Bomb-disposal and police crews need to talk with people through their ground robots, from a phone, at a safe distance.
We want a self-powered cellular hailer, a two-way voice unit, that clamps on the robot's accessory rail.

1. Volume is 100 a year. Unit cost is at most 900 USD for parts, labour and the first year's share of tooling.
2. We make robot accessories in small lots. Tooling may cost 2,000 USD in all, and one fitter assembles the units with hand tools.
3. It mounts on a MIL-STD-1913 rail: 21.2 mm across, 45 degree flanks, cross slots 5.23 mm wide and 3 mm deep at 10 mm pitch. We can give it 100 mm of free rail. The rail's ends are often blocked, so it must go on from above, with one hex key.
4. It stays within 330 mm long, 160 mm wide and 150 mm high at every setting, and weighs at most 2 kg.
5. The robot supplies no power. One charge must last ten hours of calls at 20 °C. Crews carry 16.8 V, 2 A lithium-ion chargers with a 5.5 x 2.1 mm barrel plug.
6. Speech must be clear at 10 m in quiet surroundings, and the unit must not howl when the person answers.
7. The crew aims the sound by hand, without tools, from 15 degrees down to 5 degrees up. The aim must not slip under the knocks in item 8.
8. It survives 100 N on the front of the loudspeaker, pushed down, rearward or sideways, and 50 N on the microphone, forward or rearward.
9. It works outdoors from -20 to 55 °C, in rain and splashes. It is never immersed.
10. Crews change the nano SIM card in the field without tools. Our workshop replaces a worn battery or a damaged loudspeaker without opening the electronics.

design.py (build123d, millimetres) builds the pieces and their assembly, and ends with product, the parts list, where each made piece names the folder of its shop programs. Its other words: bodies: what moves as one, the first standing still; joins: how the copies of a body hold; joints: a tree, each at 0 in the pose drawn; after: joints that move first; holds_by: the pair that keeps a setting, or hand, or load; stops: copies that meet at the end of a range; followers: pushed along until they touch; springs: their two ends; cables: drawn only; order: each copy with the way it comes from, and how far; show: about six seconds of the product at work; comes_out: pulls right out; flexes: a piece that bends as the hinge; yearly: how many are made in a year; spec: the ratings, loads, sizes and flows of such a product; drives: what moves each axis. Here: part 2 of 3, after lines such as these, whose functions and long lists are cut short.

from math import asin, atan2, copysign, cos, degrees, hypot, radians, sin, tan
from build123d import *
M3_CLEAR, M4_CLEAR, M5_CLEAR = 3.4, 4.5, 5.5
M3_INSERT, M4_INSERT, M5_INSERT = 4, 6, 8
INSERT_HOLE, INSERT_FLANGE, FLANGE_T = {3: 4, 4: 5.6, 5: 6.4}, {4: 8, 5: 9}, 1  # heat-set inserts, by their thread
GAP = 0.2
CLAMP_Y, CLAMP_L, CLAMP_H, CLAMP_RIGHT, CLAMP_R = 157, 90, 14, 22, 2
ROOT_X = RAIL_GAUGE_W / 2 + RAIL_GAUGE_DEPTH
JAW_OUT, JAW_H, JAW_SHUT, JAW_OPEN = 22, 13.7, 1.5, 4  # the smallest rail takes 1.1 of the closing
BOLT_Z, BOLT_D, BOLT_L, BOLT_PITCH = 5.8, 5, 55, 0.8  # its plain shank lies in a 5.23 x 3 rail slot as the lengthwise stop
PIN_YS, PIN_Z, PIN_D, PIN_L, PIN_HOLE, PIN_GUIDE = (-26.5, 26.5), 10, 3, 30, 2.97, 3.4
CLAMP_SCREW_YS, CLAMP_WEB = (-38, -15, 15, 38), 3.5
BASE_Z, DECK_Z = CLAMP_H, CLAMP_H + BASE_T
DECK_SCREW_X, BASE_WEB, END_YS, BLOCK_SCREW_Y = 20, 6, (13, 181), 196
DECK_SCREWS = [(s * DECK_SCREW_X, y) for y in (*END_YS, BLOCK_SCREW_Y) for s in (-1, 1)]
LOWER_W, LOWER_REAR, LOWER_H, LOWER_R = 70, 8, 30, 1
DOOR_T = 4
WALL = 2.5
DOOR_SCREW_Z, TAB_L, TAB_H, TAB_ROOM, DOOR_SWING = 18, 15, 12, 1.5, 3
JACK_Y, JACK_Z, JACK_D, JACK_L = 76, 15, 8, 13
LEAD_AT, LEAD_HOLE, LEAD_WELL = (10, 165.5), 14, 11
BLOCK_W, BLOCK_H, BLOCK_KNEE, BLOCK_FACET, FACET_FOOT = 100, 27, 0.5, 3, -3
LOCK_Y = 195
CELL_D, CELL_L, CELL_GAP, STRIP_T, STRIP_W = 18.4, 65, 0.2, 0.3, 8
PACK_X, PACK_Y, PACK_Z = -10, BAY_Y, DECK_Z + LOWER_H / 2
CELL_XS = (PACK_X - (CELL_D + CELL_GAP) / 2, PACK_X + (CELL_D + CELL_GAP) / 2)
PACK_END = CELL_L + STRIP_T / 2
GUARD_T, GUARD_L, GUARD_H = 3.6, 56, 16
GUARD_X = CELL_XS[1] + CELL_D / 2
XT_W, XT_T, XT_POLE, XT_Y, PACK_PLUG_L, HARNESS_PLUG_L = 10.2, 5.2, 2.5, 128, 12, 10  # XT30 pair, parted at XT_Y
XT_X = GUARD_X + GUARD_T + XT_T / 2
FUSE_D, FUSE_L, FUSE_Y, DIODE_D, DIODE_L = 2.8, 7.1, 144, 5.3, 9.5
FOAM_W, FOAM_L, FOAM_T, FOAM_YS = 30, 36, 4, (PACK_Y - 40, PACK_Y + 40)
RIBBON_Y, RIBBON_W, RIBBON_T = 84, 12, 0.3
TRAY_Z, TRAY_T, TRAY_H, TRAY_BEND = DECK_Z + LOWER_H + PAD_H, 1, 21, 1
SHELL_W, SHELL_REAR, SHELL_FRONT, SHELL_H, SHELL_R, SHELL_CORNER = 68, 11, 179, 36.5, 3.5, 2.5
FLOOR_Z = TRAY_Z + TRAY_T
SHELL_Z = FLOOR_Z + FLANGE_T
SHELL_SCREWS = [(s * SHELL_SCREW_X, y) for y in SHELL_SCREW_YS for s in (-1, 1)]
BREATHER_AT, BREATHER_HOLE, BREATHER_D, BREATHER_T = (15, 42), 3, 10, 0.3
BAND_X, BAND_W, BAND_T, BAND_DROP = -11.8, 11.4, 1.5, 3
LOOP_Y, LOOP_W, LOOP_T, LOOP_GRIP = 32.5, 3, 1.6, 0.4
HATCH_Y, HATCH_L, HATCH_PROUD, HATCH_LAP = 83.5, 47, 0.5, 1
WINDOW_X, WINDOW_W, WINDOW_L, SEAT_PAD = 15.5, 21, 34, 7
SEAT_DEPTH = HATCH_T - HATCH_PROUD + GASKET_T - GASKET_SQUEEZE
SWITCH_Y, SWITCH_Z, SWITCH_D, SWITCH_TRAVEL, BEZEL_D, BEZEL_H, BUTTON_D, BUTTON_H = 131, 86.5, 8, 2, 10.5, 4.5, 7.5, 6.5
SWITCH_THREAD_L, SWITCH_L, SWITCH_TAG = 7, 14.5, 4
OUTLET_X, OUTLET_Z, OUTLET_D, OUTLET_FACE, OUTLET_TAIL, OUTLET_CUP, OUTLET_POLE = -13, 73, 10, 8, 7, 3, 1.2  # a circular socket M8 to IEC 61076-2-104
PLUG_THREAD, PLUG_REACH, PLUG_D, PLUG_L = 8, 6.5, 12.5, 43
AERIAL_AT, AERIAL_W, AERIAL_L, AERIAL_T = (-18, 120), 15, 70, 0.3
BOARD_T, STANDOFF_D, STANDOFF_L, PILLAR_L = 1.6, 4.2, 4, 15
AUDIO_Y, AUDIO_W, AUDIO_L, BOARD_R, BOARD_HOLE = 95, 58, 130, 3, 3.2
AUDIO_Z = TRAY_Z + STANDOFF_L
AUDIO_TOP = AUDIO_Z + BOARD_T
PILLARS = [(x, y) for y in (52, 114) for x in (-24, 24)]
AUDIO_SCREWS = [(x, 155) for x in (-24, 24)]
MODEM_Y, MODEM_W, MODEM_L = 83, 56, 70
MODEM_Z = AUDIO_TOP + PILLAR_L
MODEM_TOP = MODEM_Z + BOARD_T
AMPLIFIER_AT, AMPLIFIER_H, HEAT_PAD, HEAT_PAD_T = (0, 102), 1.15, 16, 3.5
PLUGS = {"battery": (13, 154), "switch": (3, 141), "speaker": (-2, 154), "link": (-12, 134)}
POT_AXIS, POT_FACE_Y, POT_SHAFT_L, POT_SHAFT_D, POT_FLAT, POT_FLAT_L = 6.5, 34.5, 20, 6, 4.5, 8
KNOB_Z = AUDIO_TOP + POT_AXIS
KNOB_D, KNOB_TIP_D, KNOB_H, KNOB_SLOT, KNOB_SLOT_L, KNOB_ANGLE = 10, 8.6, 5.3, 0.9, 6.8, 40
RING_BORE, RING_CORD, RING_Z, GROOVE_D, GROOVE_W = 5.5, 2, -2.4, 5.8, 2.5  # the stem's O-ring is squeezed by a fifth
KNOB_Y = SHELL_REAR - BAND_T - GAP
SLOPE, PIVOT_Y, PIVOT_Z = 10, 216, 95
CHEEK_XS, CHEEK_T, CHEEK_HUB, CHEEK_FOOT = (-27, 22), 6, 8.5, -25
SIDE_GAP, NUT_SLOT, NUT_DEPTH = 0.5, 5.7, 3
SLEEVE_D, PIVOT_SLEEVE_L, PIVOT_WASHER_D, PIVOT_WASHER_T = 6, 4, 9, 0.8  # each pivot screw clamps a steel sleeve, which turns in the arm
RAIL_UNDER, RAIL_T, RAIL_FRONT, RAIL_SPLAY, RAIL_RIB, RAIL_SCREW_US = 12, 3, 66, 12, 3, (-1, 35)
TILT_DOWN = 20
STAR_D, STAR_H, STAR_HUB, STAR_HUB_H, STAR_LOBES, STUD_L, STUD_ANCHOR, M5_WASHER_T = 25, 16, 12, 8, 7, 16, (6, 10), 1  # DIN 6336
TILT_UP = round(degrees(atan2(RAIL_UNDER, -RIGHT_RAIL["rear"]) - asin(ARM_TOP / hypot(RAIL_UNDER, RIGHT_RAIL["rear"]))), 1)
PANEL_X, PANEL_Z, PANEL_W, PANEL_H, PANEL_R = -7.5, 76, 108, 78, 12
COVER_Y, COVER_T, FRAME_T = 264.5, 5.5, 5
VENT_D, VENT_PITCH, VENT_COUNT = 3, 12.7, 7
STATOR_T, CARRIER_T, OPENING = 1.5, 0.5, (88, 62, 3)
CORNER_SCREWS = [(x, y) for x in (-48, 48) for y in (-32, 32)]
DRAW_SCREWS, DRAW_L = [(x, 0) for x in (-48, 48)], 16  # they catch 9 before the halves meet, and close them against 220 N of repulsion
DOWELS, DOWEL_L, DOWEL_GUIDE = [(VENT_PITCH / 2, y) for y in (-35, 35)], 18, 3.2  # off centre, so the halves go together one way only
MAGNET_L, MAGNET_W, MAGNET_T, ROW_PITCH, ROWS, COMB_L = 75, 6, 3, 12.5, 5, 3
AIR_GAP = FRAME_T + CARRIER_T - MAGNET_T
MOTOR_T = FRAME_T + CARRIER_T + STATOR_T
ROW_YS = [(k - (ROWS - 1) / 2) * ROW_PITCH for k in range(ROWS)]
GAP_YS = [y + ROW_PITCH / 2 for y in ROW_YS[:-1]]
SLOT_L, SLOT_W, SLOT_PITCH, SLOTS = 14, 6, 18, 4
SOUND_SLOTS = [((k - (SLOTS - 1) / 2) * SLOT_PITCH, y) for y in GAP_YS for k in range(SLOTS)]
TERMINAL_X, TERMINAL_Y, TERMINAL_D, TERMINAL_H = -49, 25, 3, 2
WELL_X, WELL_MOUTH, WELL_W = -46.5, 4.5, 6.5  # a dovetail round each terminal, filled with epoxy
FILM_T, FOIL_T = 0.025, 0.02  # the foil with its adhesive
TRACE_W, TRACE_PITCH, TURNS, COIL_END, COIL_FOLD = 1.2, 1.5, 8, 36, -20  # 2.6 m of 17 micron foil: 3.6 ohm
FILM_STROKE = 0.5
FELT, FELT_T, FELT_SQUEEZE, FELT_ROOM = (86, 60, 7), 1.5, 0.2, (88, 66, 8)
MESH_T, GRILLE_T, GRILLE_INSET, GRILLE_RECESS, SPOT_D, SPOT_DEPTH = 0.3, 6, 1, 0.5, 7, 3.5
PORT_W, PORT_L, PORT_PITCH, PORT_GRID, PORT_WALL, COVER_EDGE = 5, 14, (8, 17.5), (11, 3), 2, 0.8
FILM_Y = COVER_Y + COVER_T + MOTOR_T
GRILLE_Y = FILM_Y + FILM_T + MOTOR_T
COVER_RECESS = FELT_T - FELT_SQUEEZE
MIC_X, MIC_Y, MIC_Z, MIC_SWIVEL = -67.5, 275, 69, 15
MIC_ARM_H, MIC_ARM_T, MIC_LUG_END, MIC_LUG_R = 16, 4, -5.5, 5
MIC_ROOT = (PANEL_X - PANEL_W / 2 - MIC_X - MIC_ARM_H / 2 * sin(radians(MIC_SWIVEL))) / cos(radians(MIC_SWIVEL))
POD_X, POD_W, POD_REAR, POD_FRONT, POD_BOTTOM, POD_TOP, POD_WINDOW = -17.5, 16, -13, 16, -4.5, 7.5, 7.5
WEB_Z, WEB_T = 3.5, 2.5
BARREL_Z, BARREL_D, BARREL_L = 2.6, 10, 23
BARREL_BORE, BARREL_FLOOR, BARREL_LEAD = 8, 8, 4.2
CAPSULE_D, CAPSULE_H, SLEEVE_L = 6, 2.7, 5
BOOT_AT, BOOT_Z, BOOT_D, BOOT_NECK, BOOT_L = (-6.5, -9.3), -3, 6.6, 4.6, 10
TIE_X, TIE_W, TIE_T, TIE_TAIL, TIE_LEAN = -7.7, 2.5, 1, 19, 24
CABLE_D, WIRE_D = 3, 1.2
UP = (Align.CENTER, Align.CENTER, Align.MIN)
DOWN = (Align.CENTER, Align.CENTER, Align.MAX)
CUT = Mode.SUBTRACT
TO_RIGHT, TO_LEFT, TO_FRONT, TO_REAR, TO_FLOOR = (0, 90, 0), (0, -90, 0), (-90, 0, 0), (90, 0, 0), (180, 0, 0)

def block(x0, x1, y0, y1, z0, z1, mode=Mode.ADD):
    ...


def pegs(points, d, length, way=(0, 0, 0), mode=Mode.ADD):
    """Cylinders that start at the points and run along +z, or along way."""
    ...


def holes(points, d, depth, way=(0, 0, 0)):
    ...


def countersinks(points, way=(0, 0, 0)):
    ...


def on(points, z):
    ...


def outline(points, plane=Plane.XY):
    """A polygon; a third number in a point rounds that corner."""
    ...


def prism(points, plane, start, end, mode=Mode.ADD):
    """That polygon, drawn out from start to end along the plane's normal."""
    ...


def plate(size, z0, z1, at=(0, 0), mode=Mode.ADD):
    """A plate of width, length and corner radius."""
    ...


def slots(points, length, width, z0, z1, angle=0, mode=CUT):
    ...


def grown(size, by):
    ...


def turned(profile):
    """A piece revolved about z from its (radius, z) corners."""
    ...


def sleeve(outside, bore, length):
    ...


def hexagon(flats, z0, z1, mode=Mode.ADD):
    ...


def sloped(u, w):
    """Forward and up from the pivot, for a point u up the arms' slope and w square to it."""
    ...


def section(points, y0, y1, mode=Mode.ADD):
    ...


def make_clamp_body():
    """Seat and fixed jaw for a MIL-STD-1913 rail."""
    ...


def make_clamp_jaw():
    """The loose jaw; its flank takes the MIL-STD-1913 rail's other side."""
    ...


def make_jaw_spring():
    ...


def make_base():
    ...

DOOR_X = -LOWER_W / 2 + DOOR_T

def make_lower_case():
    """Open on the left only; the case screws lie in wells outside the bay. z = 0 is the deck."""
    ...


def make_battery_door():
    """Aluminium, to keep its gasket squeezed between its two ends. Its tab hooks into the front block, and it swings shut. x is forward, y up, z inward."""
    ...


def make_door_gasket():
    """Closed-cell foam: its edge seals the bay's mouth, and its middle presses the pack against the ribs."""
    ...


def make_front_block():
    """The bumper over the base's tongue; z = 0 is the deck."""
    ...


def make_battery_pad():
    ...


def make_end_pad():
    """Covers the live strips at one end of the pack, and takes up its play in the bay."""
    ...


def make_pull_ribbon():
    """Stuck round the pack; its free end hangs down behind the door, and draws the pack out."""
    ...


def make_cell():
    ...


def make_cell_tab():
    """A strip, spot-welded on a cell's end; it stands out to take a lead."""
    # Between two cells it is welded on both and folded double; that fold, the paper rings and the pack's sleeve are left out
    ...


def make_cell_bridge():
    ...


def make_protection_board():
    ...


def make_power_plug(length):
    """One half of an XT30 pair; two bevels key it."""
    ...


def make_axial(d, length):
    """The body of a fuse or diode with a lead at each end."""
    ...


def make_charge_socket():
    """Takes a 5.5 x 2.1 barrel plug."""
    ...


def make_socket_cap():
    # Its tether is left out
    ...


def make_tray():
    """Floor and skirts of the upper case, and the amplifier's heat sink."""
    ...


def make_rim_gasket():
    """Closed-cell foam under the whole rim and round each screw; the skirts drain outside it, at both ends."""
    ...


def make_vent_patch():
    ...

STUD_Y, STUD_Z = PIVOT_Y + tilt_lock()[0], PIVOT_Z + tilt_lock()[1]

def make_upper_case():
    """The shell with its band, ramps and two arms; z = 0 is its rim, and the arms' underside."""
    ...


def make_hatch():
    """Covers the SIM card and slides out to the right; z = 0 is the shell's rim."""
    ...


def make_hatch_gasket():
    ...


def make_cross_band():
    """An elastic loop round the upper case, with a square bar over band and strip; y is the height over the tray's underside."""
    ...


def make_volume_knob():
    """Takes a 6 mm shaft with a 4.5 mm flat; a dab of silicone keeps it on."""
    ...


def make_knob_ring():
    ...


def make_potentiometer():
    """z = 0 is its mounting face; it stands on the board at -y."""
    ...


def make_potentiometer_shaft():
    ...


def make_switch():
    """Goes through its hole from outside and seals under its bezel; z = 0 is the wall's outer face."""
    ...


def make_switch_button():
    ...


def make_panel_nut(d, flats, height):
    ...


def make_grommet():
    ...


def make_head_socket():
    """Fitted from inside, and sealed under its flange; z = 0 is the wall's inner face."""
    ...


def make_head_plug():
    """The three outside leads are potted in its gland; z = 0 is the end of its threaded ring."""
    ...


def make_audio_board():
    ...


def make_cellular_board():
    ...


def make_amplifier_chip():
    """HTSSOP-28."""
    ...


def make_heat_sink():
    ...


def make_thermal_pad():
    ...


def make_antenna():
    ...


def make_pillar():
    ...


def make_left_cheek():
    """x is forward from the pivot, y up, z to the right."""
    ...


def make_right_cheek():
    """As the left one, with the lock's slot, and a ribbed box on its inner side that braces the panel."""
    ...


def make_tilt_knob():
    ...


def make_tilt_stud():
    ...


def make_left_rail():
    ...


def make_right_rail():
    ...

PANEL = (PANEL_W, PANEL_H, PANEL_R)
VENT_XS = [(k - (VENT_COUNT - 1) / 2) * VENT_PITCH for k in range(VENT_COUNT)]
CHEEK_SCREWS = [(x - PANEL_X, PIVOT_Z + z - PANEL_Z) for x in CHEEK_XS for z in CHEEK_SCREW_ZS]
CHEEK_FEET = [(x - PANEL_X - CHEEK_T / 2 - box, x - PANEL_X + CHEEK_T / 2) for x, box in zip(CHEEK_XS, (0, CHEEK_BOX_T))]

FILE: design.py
FEET_Y = PIVOT_Z + CHEEK_FOOT - PANEL_Z
TERMINALS = [(TERMINAL_X, TERMINAL_Y), (TERMINAL_X, -TERMINAL_Y)]


def make_rear_cover():
    """Its ports keep the air behind the film from stiffening it; it stays solid under the cheeks."""
    clear = PORT_W / 2 + PORT_WALL
    grid = [(place.position.X, place.position.Y) for place in GridLocations(*PORT_PITCH, *PORT_GRID).local_locations]
    ports = [(x, y) for x, y in grid if y < FEET_Y - PORT_L / 2 - PORT_WALL or not any(x0 - clear < x < x1 + clear for x0, x1 in CHEEK_FEET)]
    with BuildPart() as cover:
        plate(PANEL, 0, COVER_T)
        chamfer(cover.faces().sort_by(Axis.Z)[-1].edges(), COVER_EDGE)
        slots(ports, PORT_L, PORT_W, 0, COVER_T, 90)
        plate(FELT_ROOM, 0, COVER_RECESS, mode=CUT)
        holes(on(CORNER_SCREWS, 0), INSERT_HOLE[3], M3_INSERT + 0.5)
        holes(on(DRAW_SCREWS, 0), M3_CLEAR, DRAW_L - 2 * MOTOR_T + 1)
        holes(on(CHEEK_SCREWS, 0), M3_CLEAR, COVER_T)
        countersinks(on(CHEEK_SCREWS, COVER_RECESS))
    return cover.part


def make_rear_cloth():
    """Water-repellent polyester cloth over the ports, cut round the cheeks; the laser seals its edge."""
    with BuildPart() as cloth:
        plate(grown(PANEL, -COVER_EDGE), 0, MESH_T)
        for x0, x1 in CHEEK_FEET:
            block(x0 - 0.4, x1 + 0.4, FEET_Y - 0.4, PANEL_H, 0, MESH_T, CUT)
    return cloth.part


def panel_layer(thickness, draw_hole=M3_CLEAR, dowel_hole=DOWEL_GUIDE):
    """One layer of the stack, with the holes that all of them share."""
    plate(PANEL, 0, thickness)
    for points, d in ((CORNER_SCREWS, M3_CLEAR), (DRAW_SCREWS, draw_hole), (DOWELS, dowel_hole)):
        holes(on(points, 0), d, thickness)


def frame_opening():
    """Vented above, under a cloth; the holes below drain the opening at its lowest edge."""
    plate(OPENING, 0, FRAME_T, mode=CUT)
    holes([(x, -PANEL_H / 2, FRAME_T / 2) for x in VENT_XS], VENT_D, PANEL_H, TO_FRONT)


def terminal_well(y):
    edge = -PANEL_W / 2
    return [(edge, y - WELL_MOUTH / 2), (WELL_X, y - WELL_W / 2, 1), (WELL_X, y + WELL_W / 2, 1), (edge, y + WELL_MOUTH / 2)]


def make_front_frame():
    """The stretched film is bonded on it; it backs the terminals while their wires are soldered."""
    with BuildPart() as frame:
        panel_layer(FRAME_T)
        frame_opening()
    return frame.part


def make_rear_frame():
    """Holds the dowels and the draw screws' threads, and has a well for each terminal."""
    with BuildPart() as frame:
        panel_layer(FRAME_T, 3, PIN_HOLE)
        frame_opening()
        for _, y in TERMINALS:
            prism(terminal_well(y), Plane.XY, 0, FRAME_T, CUT)
    return frame.part


def make_vent_cloth():
    with BuildPart() as cloth:
        Box(OPENING[0] - 2 * OPENING[2], FRAME_T - 2 * GAP, MESH_T, align=UP)
    return cloth.part


def make_terminal_potting():
    """Seals a terminal, and leads its wire's pull into the frame's dovetail."""
    with BuildPart() as potting:
        prism(terminal_well(0), Plane.XY, 0, FRAME_T)
        holes([(TERMINAL_X, 0, 0)], TERMINAL_D, TERMINAL_H)
        holes([(TERMINAL_X, 0, TERMINAL_H / 2)], WIRE_D, PANEL_W / 2 + TERMINAL_X, TO_LEFT)
    return potting.part


def make_stator():
    with BuildPart() as stator:
        panel_layer(STATOR_T)
        slots(SOUND_SLOTS, SLOT_L, SLOT_W, 0, STATOR_T)
    return stator.part


def make_magnet_carrier():
    """Glued on a stator before the magnets; its two combs seat their ends."""
    length, width = MAGNET_L + 2 * GAP, MAGNET_W + GAP
    with BuildPart() as carrier:
        panel_layer(CARRIER_T)
        with BuildSketch():
            Rectangle(MAGNET_L - 2 * COMB_L, (ROWS - 1) * ROW_PITCH)
            with GridLocations(0, ROW_PITCH, 1, ROWS):
                Rectangle(length, width)
        extrude(amount=CARRIER_T, mode=CUT)
    return carrier.part


def make_magnet():
    with BuildPart() as magnet:
        Box(MAGNET_L, MAGNET_W, MAGNET_T, align=UP)
    return magnet.part


def make_diaphragm():
    """As it lies stretched on the front frame, trimmed."""
    with BuildPart() as film:
        panel_layer(FILM_T)
    return film.part


def coil_path():
    """Eight turns that run along all four gaps, reversing from each gap to the next."""
    outer, inner = GAP_YS[3], GAP_YS[2]
    widest = (TURNS - 1) / 2 * TRACE_PITCH
    path = [(-COIL_END - widest, outer + widest)]
    for k in range(TURNS):
        d = widest - k * TRACE_PITCH
        path += [(COIL_END + d, outer + d), (COIL_END + d, inner - d), (COIL_FOLD + d, inner - d), (COIL_FOLD + d, d - inner),
                 (COIL_END + d, d - inner), (COIL_END + d, -outer - d), (-COIL_END - d, -outer - d),
                 (-COIL_END - d, outer + d - TRACE_PITCH if k < TURNS - 1 else -inner)]
    return path


COIL_ENDS = (coil_path()[0], coil_path()[-1])


def make_voice_coil():
    path = coil_path()
    with BuildPart() as coil:
        with BuildSketch():
            for (x0, y0), (x1, y1) in zip(path, path[1:]):
                with Locations(((x0 + x1) / 2, (y0 + y1) / 2)):
                    Rectangle(abs(x1 - x0) + TRACE_W, abs(y1 - y0) + TRACE_W)
        extrude(amount=FOIL_T)
    return coil.part


def foil_lead(k):
    """Crimped through the film to one end of the coil, and covered where it crosses the frame; it ends in a solder terminal. z = 0 is the film's back."""
    with BuildPart() as lead:
        with BuildSketch():
            with BuildLine(mode=Mode.PRIVATE) as way:
                Line(COIL_ENDS[k], TERMINALS[k])
            SlotArc(way.line.edges()[0], 2 * TRACE_W)
        extrude(amount=-FOIL_T)
        pegs([(*TERMINALS[k], 0)], TERMINAL_D, TERMINAL_H, TO_FLOOR)
    return lead.part


def make_outer_lead():
    return foil_lead(0)


def make_inner_lead():
    return foil_lead(1)


def make_damping_felt():
    with BuildPart() as felt:
        plate(FELT, 0, FELT_T)
    return felt.part


def make_speaker_mesh():
    with BuildPart() as mesh:
        plate(FELT, 0, MESH_T)
    return mesh.part


def make_speaker_grille():
    """Guards the front stator, and carries the microphone's lug."""
    x, y, back = MIC_X - PANEL_X, PANEL_Z - MIC_Z, MIC_Y - GRILLE_Y
    end, low, high = x + MIC_LUG_END, y - MIC_ARM_H / 2, y + MIC_ARM_H / 2
    with BuildPart() as grille:
        plate(grown(PANEL, -GRILLE_INSET), 0, GRILLE_T)
        chamfer(grille.faces().sort_by(Axis.Z)[-1].edges(), 0.5)
        prism([(end, low, MIC_LUG_R), (-PANEL_W / 2 + 3, low), (-PANEL_W / 2 + 3, high), (end, high, MIC_LUG_R)], Plane.XY, back, GRILLE_T)
        block(-PANEL_W / 2 - 0.3, 0, low, high, back, 0, CUT)
        plate(grown(FELT, 0.5), 0, GRILLE_RECESS, mode=CUT)
        slots(SOUND_SLOTS, SLOT_L, SLOT_W + 1, 0, GRILLE_T)
        holes(on(CORNER_SCREWS, 0), M3_CLEAR, GRILLE_T)
        holes(on(DRAW_SCREWS, 0), 6.4, 2)
        holes(on(DOWELS, 0), M3_CLEAR, DOWEL_L - 2 * MOTOR_T + 0.5)
        for sx, sy in CORNER_SCREWS:  # seats for the screw heads, open to the corners
            plate((3 * SPOT_D, 3 * SPOT_D, SPOT_D / 2), GRILLE_T - SPOT_DEPTH, GRILLE_T, (sx + copysign(SPOT_D, sx), sy + copysign(SPOT_D, sy)), CUT)
        holes([(x, y, back)], INSERT_HOLE[3], M3_INSERT + 2)
    return grille.part


# ================================================================ Microphone
def make_microphone_holder():
    """An arm with a web, a socket for the cable's boot, and the pod that the barrel lies in."""
    inner, back, bx, by = POD_X + POD_W / 2, -MIC_ARM_T, *BOOT_AT
    with BuildPart() as holder:
        block(inner, MIC_ROOT, back, 0, -MIC_ARM_H / 2, MIC_ARM_H / 2)
        block(POD_X - POD_W / 2, inner, POD_REAR, POD_FRONT, POD_BOTTOM, POD_TOP)
        prism([(MIC_ROOT, back), (inner, back), (inner, POD_REAR), (bx + 2, POD_REAR)], Plane.XY, WEB_Z, WEB_Z + WEB_T)
        pegs([(bx, by, BOOT_Z)], BOOT_D + 0.6, WEB_Z + WEB_T - BOOT_Z)
        block(TIE_X - TIE_W / 2 - GAP, TIE_X + TIE_W / 2 + GAP, back - TIE_T - 0.3, back, BOOT_Z, POD_TOP, CUT)
        holes([(0, 0, 0)], M3_CLEAR, MIC_ARM_T, TO_REAR)
        holes([(POD_X, POD_FRONT, BARREL_Z)], BARREL_D + GAP, BARREL_L, TO_REAR)
        holes([(POD_X, POD_FRONT, BARREL_Z)], 6, POD_FRONT - POD_REAR - 2, TO_REAR)
        block(POD_X - POD_WINDOW / 2, POD_X + POD_WINDOW / 2, POD_FRONT - BARREL_L, POD_FRONT, BARREL_Z, POD_TOP, CUT)
        holes([(bx, by, BOOT_Z)], BOOT_NECK, WEB_Z + 1 - BOOT_Z)
        holes([(bx, by, BARREL_Z)], 3.2, bx - POD_X, TO_LEFT)
    return holder.part


def make_microphone_barrel():
    """z = 0 is its rear end."""
    r, c = BARREL_D / 2, 0.3
    return turned([(BARREL_LEAD / 2, 0), (r - c, 0), (r, c), (r, BARREL_L - c), (r - c, BARREL_L), (BARREL_BORE / 2, BARREL_L),
                   (BARREL_BORE / 2, BARREL_FLOOR), (BARREL_LEAD / 2, BARREL_FLOOR)])


def make_capsule_sleeve():
    seat = SLEEVE_L - CAPSULE_H
    return turned([(2.2, 0), (BARREL_BORE / 2 + 0.1, 0), (BARREL_BORE / 2 + 0.1, SLEEVE_L), (CAPSULE_D / 2 - 0.1, SLEEVE_L), (CAPSULE_D / 2 - 0.1, seat), (2.2, seat)])


def make_capsule():
    return turned([(0, 0), (CAPSULE_D / 2, 0), (CAPSULE_D / 2, CAPSULE_H, 0.3), (0.6, CAPSULE_H), (0.6, CAPSULE_H - 0.5), (0, CAPSULE_H - 0.5)])


WINDSCREEN_D, WINDSCREEN_L = BARREL_BORE + 0.5, BARREL_L - BARREL_FLOOR - SLEEVE_L


def make_windscreen():
    with BuildPart() as foam:
        Cylinder(WINDSCREEN_D / 2, WINDSCREEN_L, align=UP)
    return foam.part


def make_cable_boot():
    r, neck = CABLE_D / 2, BOOT_NECK / 2 - 0.05
    return turned([(r, 3.5), (neck, 3.5), (neck, 0), (BOOT_D / 2, 0), (BOOT_D / 2, 3 - BOOT_L), (r + 0.7, -BOOT_L), (r, -BOOT_L)])


def make_cable_tie():
    """Drawn closed round the microphone's arm, with its tail left on."""
    h, t, back = MIC_ARM_H / 2, TIE_T, -MIC_ARM_T
    lean, rise = TIE_TAIL * sin(radians(TIE_LEAN)), h + TIE_TAIL * cos(radians(TIE_LEAN))
    with BuildPart() as tie:
        prism([(back - t, -h - t, t), (t, -h - t, t), (t, h + t, t), (back - t, h + t, t)], Plane.YZ, -TIE_W / 2, TIE_W / 2)
        block(-TIE_W, TIE_W, back, 0, -h, h, CUT)
        block(-TIE_W / 2, TIE_W / 2 + 1, -3.6, t, h + t / 2, h + 3)
        section([(-TIE_W / 2, h + t), (TIE_W / 2, h + t), (lean + 0.4, rise - 3), (lean - 0.5, rise - 3)], -t, 0)
    return tie.part


# ================================================================ Standard parts
def shank(d, length):
    return [(d / 2, 0), (d / 2, 0.12 * d - length), (0.38 * d, -length), (0, -length)]


def screw(profile, key, top, depth):
    with BuildPart() as piece:
        revolve(outline(profile, Plane.XZ), Axis.Z)
        hexagon(key, top - depth, top, CUT)
    return piece.part


def make_cap_screw(d, length):
    head, key = {3: (5.5, 2.5), 4: (7, 3), 5: (8.5, 4)}[d]
    return screw([(0, d), (0.45 * head, d), (head / 2, 0.9 * d), (head / 2, 0), *shank(d, length)], key, d, 0.55 * d)


def make_button_screw(length):
    return screw([(0, 1.65), (1.3, 1.65), (2.85, 0.9, 1), (2.85, 0), *shank(3, length)], 2, 1.65, 1.1)


def make_countersunk_screw(length):
    return screw([(0, 0), (3.36, 0), (1.5, -1.86), *shank(3, length)[1:]], 2, 0, 1.1)


def make_insert(d, length, flanged=False):
    with BuildPart() as insert:
        Cylinder(INSERT_HOLE[d] / 2, length, align=DOWN)
        if flanged:
            Cylinder(INSERT_FLANGE[d] / 2, FLANGE_T, align=UP)
        Hole(d / 2)
    return insert.part


def make_lock_nut(d):
    flats, thread_length, height = {3: (5.5, 2.4, 4), 5: (8, 4.7, 6.2)}[d]
    with BuildPart() as nut:
        hexagon(flats, 0, thread_length)
        Cylinder(flats / 2 - 0.25, height, align=UP)
        Hole(d / 2)
    return nut.part


def make_pin(length):
    r = PIN_D / 2
    return turned([(0, 0), (r - 0.3, 0), (r, 0.3), (r, length - 0.3), (r - 0.3, length), (0, length)])


# ================================================================ Places
def behind(z, x=0, y=0):
    """On the rear side of the film, z from it."""
    return Location((PANEL_X + x, FILM_Y - z, PANEL_Z + y), TO_REAR)


def ahead(z, x=0, y=0):
    return Location((PANEL_X + x, FILM_Y + FILM_T + z, PANEL_Z - y), TO_FRONT)


def on_cheek(x):
    return Location(Plane((x, PIVOT_Y, PIVOT_Z), x_dir=(0, 1, 0), z_dir=(1, 0, 0)))


def on_rail(x, u=0, w=0):
    return Location((x, PIVOT_Y, PIVOT_Z), (SLOPE, 0, 0)) * Location((0, u, RAIL_UNDER + w))


def on_pivot(side, out):
    """On the pivot's axis, that far outward from the middle of the left (0) or right (1) cheek, facing outward."""
    return Location((CHEEK_XS[side] + (2 * side - 1) * out, PIVOT_Y, PIVOT_Z), (TO_LEFT, TO_RIGHT)[side])


def on_stud(inward):
    """On the lock's axis, that far inward from the right cheek's outer face, facing inward."""
    return Location((CHEEK_XS[1] + CHEEK_T / 2 - inward, STUD_Y, STUD_Z), TO_LEFT)


def mic(x, y, z):
    return MIC_X + x, MIC_Y + y, MIC_Z + z


def in_barrel(z):
    return Location(mic(POD_X, POD_FRONT - BARREL_L + z, BARREL_Z), TO_FRONT)


SLEEVE_OUT = CHEEK_T / 2 + PIVOT_SLEEVE_L
DOOR_PLACE = Location(Plane((-LOWER_W / 2, 0, DECK_Z), x_dir=(0, 1, 0), z_dir=(1, 0, 0)))
OUTLET_Y = SHELL_FRONT - WALL
PLUG_Y = OUTLET_Y + OUTLET_FACE - PLUG_REACH
CEILING_Z = DECK_Z + LOWER_H - WALL
PACK_REAR, PACK_FRONT = PACK_Y - PACK_END, PACK_Y + PACK_END
FUSE_AT = (GUARD_X + GUARD_T + FUSE_D / 2, FUSE_Y, PACK_Z + XT_POLE)
DIODE_AT = (LOWER_W / 2 - JACK_L - DIODE_D / 2, JACK_Y + 2 - DIODE_L, DECK_Z + JACK_Z)
CELL_PLACES = [Location((x, y + shift, PACK_Z), way) for y in (PACK_REAR, PACK_FRONT - CELL_L) for x, shift, way in zip(CELL_XS, (0, CELL_L), (TO_FRONT, TO_REAR))]

if __name__ == "__main__":
    m4_screw, m4_insert, m3_insert, case_insert = make_cap_screw(4, 12), make_insert(4, M4_INSERT), make_insert(3, M3_INSERT), make_insert(4, M4_INSERT, True)
    short_screw, long_screw, flush_screw, board_screw = make_button_screw(8), make_button_screw(20), make_countersunk_screw(8), make_button_screw(6)
    pivot_screw, lock_nut, washer, pivot_sleeve = make_button_screw(12), make_lock_nut(3), sleeve(PIVOT_WASHER_D, 3.2, PIVOT_WASHER_T), sleeve(SLEEVE_D, 3.2, PIVOT_SLEEVE_L)
    guide_pin, jaw_spring, standoff, pillar, panel_nut = make_pin(PIN_L), make_jaw_spring(), sleeve(STANDOFF_D, 3, STANDOFF_L), make_pillar(), make_panel_nut(8, 10, 2)
    cell, cell_tab, battery_pad, end_pad = make_cell(), make_cell_tab(), make_battery_pad(), make_end_pad()
    stator, carrier, magnet, vent_cloth, potting = make_stator(), make_magnet_carrier(), make_magnet(), make_vent_cloth(), make_terminal_potting()
    dowel, draw_screw = make_pin(DOWEL_L), make_button_screw(DRAW_L)
    assembly = Compound(children=[
        Location((0, 0, BASE_Z)) * make_base(),  # Base-1
        Location((0, CLAMP_Y, 0)) * make_clamp_body(),  # Clamp body-1
        Location((0, CLAMP_Y, 0)) * make_clamp_jaw(),  # Clamp jaw-1
        Location((-JAW_OUT, CLAMP_Y, BOLT_Z), TO_LEFT) * make_cap_screw(BOLT_D, BOLT_L),  # Cross bolt-1
        Location((CLAMP_RIGHT + JAW_OPEN, CLAMP_Y, BOLT_Z), TO_RIGHT) * make_lock_nut(BOLT_D),  # Keeper nut-1
        *[Location((-JAW_OUT, CLAMP_Y + y, PIN_Z), TO_RIGHT) * guide_pin for y in PIN_YS],  # Guide pin
        *[Location((-ROOT_X, CLAMP_Y + y, PIN_Z), TO_RIGHT) * jaw_spring for y in PIN_YS],  # Jaw spring
        *[Location((0, CLAMP_Y + y, CLAMP_H - CLAMP_WEB), TO_FLOOR) * m4_screw for y in CLAMP_SCREW_YS],  # Clamp screw
        *[Location((x, y, DECK_Z - BASE_WEB), TO_FLOOR) * m4_screw for x, y in DECK_SCREWS],  # Deck screw
        *[Location((x, y, DECK_Z), TO_FLOOR) * m4_insert for x, y in DECK_SCREWS],  # Deck insert
        Location((0, 0, DECK_Z)) * make_lower_case(),  # Lower case-1
        DOOR_PLACE * make_battery_door(),  # Battery door-1
        DOOR_PLACE * Location((0, 0, DOOR_T)) * make_door_gasket(),  # Door gasket-1
        Location((0, 0, DECK_Z)) * make_front_block(),  # Front block-1
        Location((-LOWER_W / 2 + 0.1, END_YS[0], DECK_Z + DOOR_SCREW_Z), TO_LEFT) * flush_screw,  # Door screw-1
        Location((DOOR_X, END_YS[0], DECK_Z + DOOR_SCREW_Z), TO_LEFT) * m3_insert,  # Door insert-1
        Location((-BLOCK_W / 2, LOCK_Y, DECK_Z + DOOR_SCREW_Z), TO_LEFT) * make_cap_screw(3, 20),  # Lock screw-1
        Location((LOWER_W / 2, JACK_Y, DECK_Z + JACK_Z), TO_RIGHT) * make_charge_socket(),  # Charge socket-1
        Location((LOWER_W / 2 - WALL, JACK_Y, DECK_Z + JACK_Z), TO_LEFT) * panel_nut,  # Socket nut-1
        Location((LOWER_W / 2, JACK_Y, DECK_Z + JACK_Z), TO_RIGHT) * make_socket_cap(),  # Socket cap-1
        *[place * cell for place in CELL_PLACES],  # Cell
        *[Location((x, y + STRIP_T, PACK_Z), TO_REAR) * cell_tab for y in (PACK_REAR + CELL_L, PACK_FRONT) for x in CELL_XS],  # Cell tab
        Location((PACK_X, PACK_REAR, PACK_Z), TO_REAR) * make_cell_bridge(),  # Cell bridge-1
        Location((GUARD_X, PACK_Y + CELL_L / 2, PACK_Z)) * make_protection_board(),  # Protection board-1
        Location((XT_X, XT_Y + PACK_PLUG_L, PACK_Z), TO_REAR) * make_power_plug(PACK_PLUG_L),  # Pack plug-1
        Location((XT_X, XT_Y, PACK_Z), TO_REAR) * make_power_plug(HARNESS_PLUG_L),  # Harness plug-1
        Location(FUSE_AT, TO_FRONT) * make_axial(FUSE_D, FUSE_L),  # Pack fuse-1
        Location(DIODE_AT, TO_FRONT) * make_axial(DIODE_D, DIODE_L),  # Charge diode-1
        *[Location((PACK_X, y, z)) * battery_pad for z in (DECK_Z + WALL, CEILING_Z - FOAM_T) for y in FOAM_YS],  # Battery pad
        *[Location((PACK_X, y, PACK_Z), way) * end_pad for y, way in ((PACK_REAR - STRIP_T, TO_REAR), (PACK_FRONT + STRIP_T, TO_FRONT))],  # End pad
        Location((PACK_X, RIBBON_Y, PACK_Z), TO_REAR) * make_pull_ribbon(),  # Pull ribbon-1
        Location((0, 0, TRAY_Z)) * make_tray(),  # Tray-1
        Location((0, 0, FLOOR_Z)) * make_rim_gasket(),  # Rim gasket-1
        Location((*BREATHER_AT, FLOOR_Z)) * make_vent_patch(),  # Vent patch-1
        Location((0, 0, SHELL_Z)) * make_upper_case(),  # Upper case-1
        *[Location((x, y, CEILING_Z), TO_FLOOR) * m4_screw for x, y in SHELL_SCREWS],  # Case screw
        *[Location((x, y, SHELL_Z), TO_FLOOR) * case_insert for x, y in SHELL_SCREWS],  # Case insert
        Location((0, 0, SHELL_Z)) * make_hatch(),  # Hatch-1
        Location((WINDOW_X, HATCH_Y, SHELL_Z + SHELL_H - SEAT_DEPTH)) * make_hatch_gasket(),  # Hatch gasket-1
        Location((0, LOOP_Y + LOOP_W, TRAY_Z), TO_REAR) * make_cross_band(),  # Cross band-1
        *[Location((x, y, TRAY_Z)) * standoff for x, y in PILLARS + AUDIO_SCREWS],  # Standoff
        Location((*LEAD_AT, TRAY_Z)) * make_grommet(),  # Tray grommet-1
        Location((OUTLET_X, OUTLET_Y, OUTLET_Z), TO_FRONT) * make_head_socket(),  # Head socket-1
        Location((OUTLET_X, SHELL_FRONT, OUTLET_Z), TO_FRONT) * make_panel_nut(OUTLET_D, 12, 2.5),  # Head socket nut-1
        Location((OUTLET_X, PLUG_Y, OUTLET_Z), TO_FRONT) * make_head_plug(),  # Head plug-1
        Location((*AMPLIFIER_AT, FLOOR_Z)) * make_thermal_pad(),  # Thermal pad-1
        Location((0, AUDIO_Y, AUDIO_Z)) * make_audio_board(),  # Audio board-1
        Location((*AMPLIFIER_AT, AUDIO_TOP)) * make_amplifier_chip(),  # Amplifier chip-1
        Location((*AMPLIFIER_AT, AUDIO_TOP + AMPLIFIER_H)) * make_heat_sink(),  # Heat sink-1
        Location((0, MODEM_Y, MODEM_Z)) * make_cellular_board(),  # Cellular board-1
        *[Location((x, y, AUDIO_TOP)) * pillar for x, y in PILLARS],  # Pillar
        *[Location(at) * board_screw for at in on(AUDIO_SCREWS, AUDIO_TOP) + on(PILLARS, MODEM_TOP)],  # Board screw
        Location((*AERIAL_AT, SHELL_Z + SHELL_H - WALL)) * make_antenna(),  # Antenna-1

        Location((BAND_X, POT_FACE_Y, KNOB_Z), TO_REAR) * make_potentiometer(),  # Potentiometer-1
        Location((BAND_X, POT_FACE_Y, KNOB_Z), (90, 0, KNOB_ANGLE)) * make_potentiometer_shaft(),  # Potentiometer shaft-1
        Location((BAND_X, KNOB_Y, KNOB_Z), (90, 0, KNOB_ANGLE)) * make_volume_knob(),  # Volume knob-1
        Location((BAND_X, KNOB_Y - RING_Z, KNOB_Z), TO_REAR) * make_knob_ring(),  # Knob O-ring-1
        Location((SHELL_W / 2, SWITCH_Y, SWITCH_Z), TO_RIGHT) * make_switch(),  # Main switch-1
        Location((SHELL_W / 2, SWITCH_Y, SWITCH_Z), TO_RIGHT) * make_switch_button(),  # Switch button-1
        Location((SHELL_W / 2 - WALL, SWITCH_Y, SWITCH_Z), (0, -90, 90)) * panel_nut,  # Switch nut-1
        on_cheek(CHEEK_XS[0]) * make_left_cheek(),  # Left cheek-1
        on_cheek(CHEEK_XS[1]) * make_right_cheek(),  # Right cheek-1
        *[on_pivot(side, CHEEK_T / 2) * pivot_sleeve for side in (0, 1)],  # Pivot sleeve
        *[on_pivot(side, SLEEVE_OUT) * washer for side in (0, 1)],  # Pivot washer
        *[on_pivot(side, SLEEVE_OUT + PIVOT_WASHER_T) * pivot_screw for side in (0, 1)],  # Pivot screw
        *[on_pivot(side, NUT_DEPTH - CHEEK_T / 2) * Location((0, 0, 0), (180, 0, 90)) * lock_nut for side in (0, 1)],  # Pivot nut
        on_stud(-FLANGE_T) * make_insert(5, M5_INSERT, True),  # Tilt insert-1
        on_stud(CHEEK_T) * sleeve(10, 5.3, M5_WASHER_T),  # Tilt washer-1
        on_stud(CHEEK_T + M5_WASHER_T) * make_tilt_knob(),  # Tilt knob-1
        on_stud(CHEEK_T + M5_WASHER_T) * make_tilt_stud(),  # Tilt stud-1
        on_rail(CHEEK_XS[0]) * make_left_rail(),  # Left rail-1
        on_rail(CHEEK_XS[1]) * make_right_rail(),  # Right rail-1
        *[on_rail(x, u, RAIL_T) * short_screw for x in CHEEK_XS for u in RAIL_SCREW_US],  # Rail screw
        behind(MOTOR_T) * make_rear_cover(),  # Rear cover-1
        behind(MOTOR_T + COVER_T) * make_rear_cloth(),  # Rear cloth-1
        *[behind(MOTOR_T + COVER_RECESS + 0.1, x, y) * Location((0, 0, 0), TO_FLOOR) * flush_screw for x, y in CHEEK_SCREWS],  # Cheek screw
        *[behind(MOTOR_T, x, y) * Location((0, 0, 0), TO_FLOOR) * m3_insert for x, y in CORNER_SCREWS],  # Cover insert
        behind(MOTOR_T + COVER_RECESS - FELT_T) * make_damping_felt(),  # Damping felt-1
        behind(0) * make_rear_frame(),  # Rear frame-1
        ahead(0) * make_front_frame(),  # Front frame-1
        *[side(FRAME_T / 2, 0, s * OPENING[1] / 2) * Location((0, 0, 0), (90 * s, 0, 0)) * vent_cloth for side, s in ((behind, 1), (ahead, -1))],  # Vent cloth
        *[side(FRAME_T) * carrier for side in (behind, ahead)],  # Magnet carrier
        *[side(FRAME_T + CARRIER_T) * stator for side in (behind, ahead)],  # Stator
        *[side(AIR_GAP, 0, y) * magnet for side in (behind, ahead) for y in ROW_YS],  # Magnet
        *[behind(MOTOR_T - DOWEL_L, x, y) * dowel for x, y in DOWELS],  # Panel dowel
        *[ahead(MOTOR_T, x, y) * draw_screw for x, y in DRAW_SCREWS],  # Draw screw
        *[behind(0, 0, y) * potting for _, y in TERMINALS],  # Terminal potting
        ahead(-FILM_T) * make_diaphragm(),  # Diaphragm-1
        ahead(0) * make_voice_coil(),  # Voice coil-1
        ahead(-FILM_T) * make_outer_lead(),  # Outer lead-1
        ahead(-FILM_T) * make_inner_lead(),  # Inner lead-1
        ahead(MOTOR_T + GRILLE_RECESS - MESH_T) * make_speaker_mesh(),  # Speaker mesh-1
        ahead(MOTOR_T) * make_speaker_grille(),  # Speaker grille-1
        *[ahead(MOTOR_T + GRILLE_T - SPOT_DEPTH, x, y) * long_screw for x, y in CORNER_SCREWS],  # Panel screw
        Location(mic(0, 0, 0), TO_REAR) * m3_insert,  # Lug insert-1
        Location(mic(0, -MIC_ARM_T, 0), TO_REAR) * short_screw,  # Swivel screw-1
        Location(mic(0, 0, 0)) * make_microphone_holder(),  # Microphone holder-1
        in_barrel(0) * make_microphone_barrel(),  # Microphone barrel-1
        in_barrel(BARREL_FLOOR) * make_capsule_sleeve(),  # Capsule sleeve-1
        in_barrel(BARREL_FLOOR + SLEEVE_L - CAPSULE_H) * make_capsule(),  # Microphone capsule-1
        in_barrel(BARREL_FLOOR + SLEEVE_L) * make_windscreen(),  # Windscreen-1
        Location(mic(*BOOT_AT, BOOT_Z)) * make_cable_boot(),  # Cable boot-1
        Location(mic(TIE_X, 0, 0)) * make_cable_tie(),  # Cable tie-1
    ])


# ================================================================ Product
def copies(name, *numbers):
    """copies("Pin", 3): the first three; copies("Pin", 2, 3): the second to the third."""
    first, last = numbers if len(numbers) > 1 else (1, numbers[0])
    return [f"{name}-{k}" for k in range(first, last + 1)]


def made(name, material, finish, **more):
    return {name: {"folder": name.lower().replace(" ", "_"), "material": material, "finish": finish, **more}}


def bought(names, what, finish=None, material=None, grams=None, **more):
    given = {key: value for key, value in dict(finish=finish, material=material, grams=grams).items() if value}
    return {name: {"bought": what, **given, **more} for name in names.split(", ")}


def thread(male, d, pitch, z0, z1):
    return {"male": male, "d": d, "pitch": pitch, "from": [0, 0, z0], "to": [0, 0, z1]}


def put(names, way=None, travel=20, **more):
    return {"put": [names] if isinstance(names, str) else names, **({"from": way, "travel": travel} if way else {}), **more}


def lead(d, finish, *points):
    """A cable through (body, point) or (body, point, direction); without a direction it runs on smoothly."""
    through = []
    for k, (body, at, *way) in enumerate(points):
        before, after = points[max(k - 1, 0)][1], points[min(k + 1, len(points) - 1)][1]
        heading = Vector(way[0]) if way else (Vector(at) - Vector(before)).normalized() + (Vector(after) - Vector(at)).normalized() if 0 < k < len(points) - 1 else Vector(after) - Vector(before)
        through.append([body, [round(v, 2) for v in at], [round(v, 3) for v in heading.normalized()]])
    return {"d": d, "finish": finish, "through": through}


def plug(name, pole=0):
    """Where a lead enters its keyed plug on the audio board."""
    return "frame", (PLUGS[name][0] + 1.25 * pole, PLUGS[name][1], PLUG_TOP), BELOW


def gland(x, z):
    """Where an outside lead enters the head's plug."""
    return [("frame", (OUTLET_X + x, PLUG_Y + PLUG_L - depth, OUTLET_Z + z), REAR) for depth in (0, 10)]


def cup(x, z):
    """Where an inside lead leaves the head's socket."""
    return "frame", (OUTLET_X + x * OUTLET_POLE, OUTLET_Y - OUTLET_TAIL - OUTLET_CUP, OUTLET_Z + z * OUTLET_POLE), REAR


def inside(*points):
    return [("frame", at) for at in points]


def pole_of(y, pole, way):
    """Where a lead meets the pack's plug or the harness's."""
    return "frame", (XT_X, y, PACK_Z + XT_POLE * pole), way


def terminal(side):
    """A loudspeaker wire's way from its terminal through the potting."""
    return [("head", (PANEL_X + x, FILM_Y - TERMINAL_H / 2, PANEL_Z + side * TERMINAL_Y), LEFT) for x in (TERMINAL_X - TERMINAL_D / 2, -PANEL_W / 2)]


PLUG_TOP, CELL_TOP, GUARD_FRONT = AUDIO_TOP + 7.5, PACK_Z + CELL_D / 2, PACK_Y + (CELL_L + GUARD_L) / 2
POLES = ((1, "red plastic"), (-1, "black plastic"))
RIGHT, LEFT, FRONT, REAR, ABOVE, BELOW = [1, 0, 0], [-1, 0, 0], [0, 1, 0], [0, -1, 0], [0, 0, 1], [0, 0, -1]
RAIL_UP = [0, *(round(v, 4) for v in sloped(0, 1))]
BLACK, CHARCOAL, ANODISED, STEEL = "#24272f plastic", "#30333c plastic", "#2b303d anodised aluminium", "stainless steel"
POT = "PCB potentiometer 9 mm, right-angle, 10k log, D shaft 20"
SWITCH = "sealed latching push switch M8 with metal button, front mount, IP67, 3 A 30 V"
SOCKET = "sealed DC barrel charge socket 5.5 x 2.1, panel M8, 24 V 2 A"
OUTLET = "sealed M8 panel socket with nut, 4 poles, rear mount, solder cups, IP67, 30 V 3 A"
STAR = "star knob 25, M5x16 stud, DIN 6336"
COIL = "etched aluminium foil voice coil with polyimide-covered leads and solder terminals, 4 ohm 25 W"

product = {
    "name": "Robot Fone, a rail-mounted cellular hailer for ground robots",
    "yearly": 100,
    "pieces": {
        **made("Base", "aluminium 6061-T6", ANODISED),
        **made("Clamp body", "aluminium 6061-T6", ANODISED),
        **made("Clamp jaw", "aluminium 6061-T6", ANODISED),
        **made("Jaw spring", "stainless steel 304", STEEL),
        **made("Lower case", "ASA", BLACK),
        **made("Battery door", "aluminium 5052-H32", "#24272f anodised aluminium"),
        **made("Door gasket", "foam", "black foam"),
        **made("Front block", "ASA", BLACK),
        **made("Cell tab", "nickel silver", "nickel"),
        **made("Cell bridge", "nickel silver", "nickel"),
        **made("Battery pad", "foam", "dark grey foam"),
        **made("End pad", "foam", "dark grey foam"),
        **made("Tray", "aluminium 5052-H32", ANODISED),
        **made("Rim gasket", "foam", "#24272f foam"),
        **made("Upper case", "ASA", CHARCOAL),
        **made("Hatch", "ASA", "#323a4a plastic"),
        **made("Hatch gasket", "foam", "black foam"),
        **made("Cross band", "rubber EPDM", "black rubber"),
        **made("Volume knob", "resin", "#3f5fd0 plastic"),
        **made("Audio board", "FR4", "green"),
        **made("Cellular board", "FR4", "green"),
        **made("Left cheek", "aluminium 6061-T6", ANODISED),
        **made("Right cheek", "aluminium 6061-T6", ANODISED),
        **made("Left rail", "aluminium 6061-T6", ANODISED),
        **made("Right rail", "aluminium 6061-T6", ANODISED),
        **made("Rear cover", "ASA", "#1b1e25 plastic"),
        **made("Rear cloth", "fabric", "#15171c fabric"),
        **made("Damping felt", "felt", "grey felt"),
        **made("Rear frame", "aluminium 5052-H32", "aluminium"),
        **made("Front frame", "aluminium 5052-H32", "aluminium"),
        **made("Vent cloth", "fabric", "black fabric"),
        **made("Stator", "steel DC01", "zinc steel"),
        **made("Magnet carrier", "aluminium 5052-H32", "aluminium"),
        **made("Diaphragm", "PET", "#d9b44a plastic", flexible=True),
        **made("Speaker mesh", "fabric", "black fabric"),
        **made("Speaker grille", "ASA", BLACK),
        **made("Microphone holder", "ASA", BLACK),
        **made("Microphone barrel", "aluminium 6061-T6", "aluminium"),
        **made("Windscreen", "foam", "black foam"),
        **bought("Cross bolt", "ISO4762 M5x55", STEEL),
        **bought("Keeper nut", "ISO7040 M5", STEEL),
        **bought("Guide pin", "ISO2338 3x30", STEEL),
        **bought("Panel dowel", "ISO2338 3x18", STEEL),
        **bought("Clamp screw, Deck screw, Case screw", "ISO4762 M4x12", STEEL),
        **bought("Deck insert", "brass heat-set insert M4, 6 long, for a 5.6 hole", "brass", "brass", 0.7, threads=[thread(False, 4, 0.7, 0, -M4_INSERT)]),
        **bought("Case insert", "flanged brass heat-set insert M4, 7 long, for a 5.6 hole", "brass", "brass", 1, threads=[thread(False, 4, 0.7, FLANGE_T, -M4_INSERT)]),
        **bought("Tilt insert", "flanged brass heat-set insert M5, 9 long, for a 6.4 hole", "brass", "brass", 1.4, threads=[thread(False, 5, 0.8, FLANGE_T, -M5_INSERT)]),
        **bought("Door insert, Cover insert, Lug insert", "INSERT M3x4"),
        **bought("Door screw, Cheek screw", "ISO10642 M3x8", STEEL),
        **bought("Lock screw", "ISO4762 M3x20", "black", "stainless steel 304"),
        **bought("Board screw", "ISO7380 M3x6", STEEL),
        **bought("Rail screw, Swivel screw", "ISO7380 M3x8", STEEL),
        **bought("Pivot screw", "ISO7380 M3x12", STEEL),
        **bought("Draw screw", "ISO7380 M3x16", STEEL),
        **bought("Panel screw", "ISO7380 M3x20", STEEL),
        **bought("Pivot nut", "ISO10511 M3", STEEL),
        **bought("Pivot washer", "large washer ISO7093 M3, 9 x 0.8, blackened stainless", "black", "stainless steel 304", 0.35),
        **bought("Pivot sleeve", "round spacer M3 x 4, bore 3.2, outside 6, stainless", STEEL, "stainless steel 303", 0.65),
        **bought("Tilt washer", "ISO7089 M5", STEEL),
        **bought("Tilt knob", STAR, "black plastic", "PA6-GF30", 4.5),
        **bought("Tilt stud", STAR, STEEL, "stainless steel 303", 4.1, threads=[thread(True, 5, 0.8, 0, -STUD_L)]),
        **bought("Standoff", "STANDOFF M3x4"),
        **bought("Pillar", "brass board pillar M3, 15 high with a 6 mm stud", "brass", "brass", 3.2,
                 threads=[thread(True, 3, 0.5, 0, -6), thread(False, 3, 0.5, PILLAR_L, PILLAR_L - 7)]),
        **bought("Cell", "lithium-ion cell 18650, 3.6 V 3500 mAh 10 A", "#3a9a68 plastic", "steel", 48),
        **bought("Protection board", "4S battery protection board, 10 A, with balancer and thermistor", "green", "FR4", 6),
        **bought("Pack plug, Harness plug", "XT30 power connector pair, 15 A", "#e6b820 plastic", "PA6", 0.9),
        **bought("Pack fuse", "axial fuse 4 A 125 V, 2.8 x 7.1", "#3a8a50 plastic", "ceramic", 0.2),
        **bought("Charge diode", "Schottky diode 1N5822, 3 A 40 V", "black plastic", "epoxy", 1.1),
        **bought("Charge socket", SOCKET, "nickel", "brass", 3, threads=[thread(True, JACK_D, 1, 0, -8)]),
        **bought("Socket nut", SOCKET, "nickel", "brass", 0.6, threads=[thread(False, JACK_D, 1, 0, 2)]),
        **bought("Socket cap", "rubber sealing cap for a 5.5 x 2.1 socket", "black rubber", "rubber EPDM", 0.4),
        **bought("Pull ribbon", "self-adhesive polyester pull ribbon, 12 wide", "red fabric", "fabric", 0.3, flexible=True),
        **bought("Main switch", SWITCH, "nickel", "brass", 4, threads=[thread(True, SWITCH_D, 0.75, 0, -SWITCH_THREAD_L)]),
        **bought("Switch button", SWITCH, "nickel", "brass", 2),
        **bought("Switch nut", SWITCH, "nickel", "brass", 0.6, threads=[thread(False, SWITCH_D, 0.75, 0, 2)]),
        **bought("Potentiometer", POT, "#2f7d4f plastic", "PBT-GF30", 3),
        **bought("Potentiometer shaft", POT, "aluminium", "aluminium", 1.5),
        **bought("Knob O-ring", "ORING 5.5x2", "black rubber", "rubber EPDM"),
        **bought("Tray grommet", "rubber grommet for a 14 mm hole, 14 x 10, 1 mm panel", "black rubber", "rubber EPDM", 1, flexible=True),
        **bought("Vent patch", "self-adhesive waterproof vent patch on a polyester backing, 10 across", "white plastic", "PET", 0.03),
        **bought("Head socket", OUTLET, "nickel", "brass", 5.8,
                 threads=[thread(True, OUTLET_D, 0.75, 0, OUTLET_FACE), thread(False, PLUG_THREAD, 1, OUTLET_FACE - PLUG_REACH - 0.5, OUTLET_FACE)]),
        **bought("Head socket nut", OUTLET, "nickel", "brass", 1, threads=[thread(False, OUTLET_D, 0.75, 0, 2.5)]),
        **bought("Head plug", "sealed M8 cable plug, 4 poles, straight, IP67, 30 V 3 A", "black plastic", "PA6", 6, threads=[thread(True, PLUG_THREAD, 1, 0, PLUG_REACH)]),
        **bought("Terminal potting", "epoxy potting compound", "black plastic", "epoxy", 0.3),
        **bought("Amplifier chip", "class D amplifier chip TPA3112D1, 25 W, HTSSOP-28", "black plastic", "epoxy", 0.12),
        **bought("Heat sink", "stick-on finned heat sink 9 x 9 x 10", "aluminium", "aluminium", 1.1),
        **bought("Thermal pad", "silicone thermal pad 16 x 16 x 3.5, 3 W/mK", "#9fb4c8 rubber", "silicone", 2.5),
        **bought("Antenna", "self-adhesive flexible cellular antenna 70 x 15 with U.FL lead", "#1a1a1a plastic", "PET", 1),
        **bought("Magnet", "neodymium bar magnet N48H 75 x 6 x 3, nickel plated", "nickel", "neodymium", 10.1),
        **bought("Voice coil", COIL, "aluminium", "aluminium", 0.15, flexible=True),
        **bought("Outer lead, Inner lead", COIL, "tin", "copper", 0.06, flexible=True),
        **bought("Microphone capsule", "omnidirectional 6 mm electret capsule, 2 V 0.5 mA", "aluminium", "aluminium", 0.2),
        **bought("Capsule sleeve", "rubber holder for a 6 mm microphone capsule", "black rubber", "rubber", 0.15),
        **bought("Cable boot", "rubber strain relief boot for 3 mm cable", "black rubber", "rubber", 0.4),
        **bought("Cable tie", "cable tie 2.5 x 100, nylon, 80 N", "black plastic", "PA6", 0.3, flexible=True),
    },
    "bodies": {
        "frame": ["Base-1"],
        "jaw": ["Clamp jaw-1"],
        "bolt": ["Cross bolt-1", "Keeper nut-1"],
        "knob": ["Volume knob-1", "Knob O-ring-1", "Potentiometer shaft-1"],
        "button": ["Switch button-1"],
        "hatch": ["Hatch-1"],
        "lock": ["Tilt knob-1", "Tilt stud-1", "Tilt washer-1"],
        "head": ["Left cheek-1", "Right cheek-1", "Left rail-1", "Right rail-1", *copies("Rail screw", 4), *copies("Pivot nut", 2), *copies("Pivot screw", 2),
                 *copies("Pivot washer", 2), *copies("Pivot sleeve", 2), "Rear cover-1", "Rear cloth-1", *copies("Cheek screw", 4), *copies("Cover insert", 4), "Damping felt-1",
                 "Rear frame-1", "Front frame-1", *copies("Vent cloth", 2), *copies("Stator", 2), *copies("Magnet carrier", 2), *copies("Magnet", 2 * ROWS), "Diaphragm-1",
                 *copies("Panel dowel", 2), *copies("Draw screw", 2), "Outer lead-1", "Inner lead-1", *copies("Terminal potting", 2), "Speaker mesh-1", "Speaker grille-1",
                 *copies("Panel screw", 4), "Lug insert-1", "Swivel screw-1"],
        "coil": ["Voice coil-1"],
        "microphone": ["Microphone holder-1", "Microphone barrel-1", "Capsule sleeve-1", "Microphone capsule-1", "Windscreen-1", "Cable boot-1", "Cable tie-1"],
    },
    # Screws without a lock nut are set in a thread lock that is safe on ASA; only the swivel's is listed as a join
    "joins": [
        *[[pin, "Clamp body-1", "press"] for pin in copies("Guide pin", 2)], *[[dowel, "Rear frame-1", "press"] for dowel in copies("Panel dowel", 2)],
        *[[insert, "Lower case-1", "press"] for insert in copies("Deck insert", 4) + ["Door insert-1"]],
        *[[insert, "Front block-1", "press"] for insert in copies("Deck insert", 5, 6)],
        *[[insert, "Upper case-1", "press"] for insert in copies("Case insert", 4) + ["Tilt insert-1"]],
        *[[insert, "Rear cover-1", "press"] for insert in copies("Cover insert", 4)],
        *[[standoff, "Tray-1", "press"] for standoff in copies("Standoff", 6)],
        ["Lug insert-1", "Speaker grille-1", "press"], ["Socket cap-1", "Charge socket-1", "press"],
        ["Swivel screw-1", "Lug insert-1", "glue"],  # thread lock
        # Pads, gaskets, ribbon, vent, antenna, heat sink, felt and cloths are self-adhesive; the cell strips are spot-welded.
        *[[pad, "Lower case-1", "glue"] for pad in copies("Battery pad", 4)], ["Pull ribbon-1", "Cell-2", "glue"],
        ["End pad-1", "Cell bridge-1", "glue"], ["End pad-2", "Cell tab-3", "glue"],
        ["Door gasket-1", "Battery door-1", "glue"], ["Rim gasket-1", "Tray-1", "glue"], ["Vent patch-1", "Tray-1", "glue"],
        *[["Cell bridge-1", cell, "weld"] for cell in copies("Cell", 2)],
        *[[f"Cell tab-{tab}", f"Cell-{cell}", "weld"] for tab, cell in ((1, 1), (2, 2), (1, 3), (2, 4), (3, 3), (4, 4))],
        ["Protection board-1", "Cell-4", "glue"], ["Pack plug-1", "Protection board-1", "glue"], ["Pack fuse-1", "Protection board-1", "solder"],
        ["Charge diode-1", "Charge socket-1", "solder"],
        ["Cross band-1", "Upper case-1", "clamp"],  # it is stretched on, and holds by its own pull
        ["Hatch gasket-1", "Upper case-1", "glue"], ["Antenna-1", "Upper case-1", "glue"], ["Thermal pad-1", "Tray-1", "glue"],
        ["Amplifier chip-1", "Audio board-1", "solder"], ["Heat sink-1", "Amplifier chip-1", "glue"],
        ["Potentiometer-1", "Audio board-1", "solder"], ["Volume knob-1", "Potentiometer shaft-1", "glue"],
        *[[f"Magnet-{k + 1}", f"Stator-{k // ROWS + 1}", "glue"] for k in range(2 * ROWS)],
        *[join for k, frame in ((1, "Rear frame-1"), (2, "Front frame-1"))
          for join in ([f"Magnet carrier-{k}", f"Stator-{k}", "glue"], [f"Magnet carrier-{k}", frame, "glue"], [f"Vent cloth-{k}", frame, "glue"])],
        ["Diaphragm-1", "Front frame-1", "glue"], *[[foil, "Diaphragm-1", "glue"] for foil in ("Voice coil-1", "Outer lead-1", "Inner lead-1")],
        *[[potting, "Rear frame-1", "glue"] for potting in copies("Terminal potting", 2)],
        ["Damping felt-1", "Rear cover-1", "glue"], ["Rear cloth-1", "Rear cover-1", "glue"], ["Speaker mesh-1", "Speaker grille-1", "glue"],
        ["Microphone barrel-1", "Microphone holder-1", "glue"], ["Capsule sleeve-1", "Microphone barrel-1", "press"],
        ["Microphone capsule-1", "Capsule sleeve-1", "press"], ["Windscreen-1", "Capsule sleeve-1", "glue"],
        ["Cable boot-1", "Microphone holder-1", "glue"], ["Cable tie-1", "Microphone holder-1", "tie"],
    ],
    "joints": [
        {"name": "tilt", "type": "hinge", "on": "frame", "moves": "head", "at": [0, PIVOT_Y, PIVOT_Z], "axis": RIGHT, "range": [-TILT_DOWN, TILT_UP],
         "after": {"lock": 180}, "holds_by": ["Tilt washer-1", "Right cheek-1"]},
        {"name": "lock", "type": "screw", "on": "frame", "moves": "lock", "at": [CHEEK_XS[1], STUD_Y, STUD_Z], "axis": LEFT, "pitch": 0.8, "range": [0, 180]},
        {"name": "swivel", "type": "hinge", "on": "head", "moves": "microphone", "at": list(mic(0, 0, 0)), "axis": FRONT, "range": [-MIC_SWIVEL, MIC_SWIVEL],
         "holds_by": ["Microphone holder-1", "Speaker grille-1"]},
        {"name": "voice", "type": "slide", "on": "head", "moves": "coil", "at": [PANEL_X, FILM_Y + FILM_T / 2, PANEL_Z], "axis": FRONT, "range": [-FILM_STROKE, FILM_STROKE],
         "flexes": "Diaphragm-1"},
        {"name": "volume", "type": "hinge", "on": "frame", "moves": "knob", "at": [BAND_X, POT_FACE_Y, KNOB_Z], "axis": FRONT, "range": [-60 - KNOB_ANGLE - 100, 60 + KNOB_ANGLE],
         "holds_by": ["Potentiometer shaft-1", "Potentiometer-1"]},
        {"name": "power", "type": "slide", "on": "frame", "moves": "button", "at": [SHELL_W / 2, SWITCH_Y, SWITCH_Z], "axis": RIGHT, "range": [0, SWITCH_TRAVEL],
         "holds_by": ["Switch button-1", "Main switch-1"]},
        {"name": "hatch", "type": "slide", "on": "frame", "moves": "hatch", "at": [WINDOW_X, HATCH_Y, SHELL_Z + SHELL_H], "axis": RIGHT, "range": [-GAP, SHELL_W / 2],
         "comes_out": True, "holds_by": ["Hatch gasket-1", "Hatch-1"]},
        {"name": "clamp", "type": "screw", "on": "frame", "moves": "bolt", "at": [-JAW_OUT, CLAMP_Y, BOLT_Z], "axis": RIGHT, "pitch": BOLT_PITCH,
         "range": [-360 * JAW_OPEN / BOLT_PITCH, 360 * JAW_SHUT / BOLT_PITCH]},
        {"name": "jaw", "type": "slide", "on": "frame", "moves": "jaw", "at": [-JAW_OUT, CLAMP_Y, PIN_Z], "axis": RIGHT, "range": [-JAW_OPEN, JAW_SHUT]},
    ],
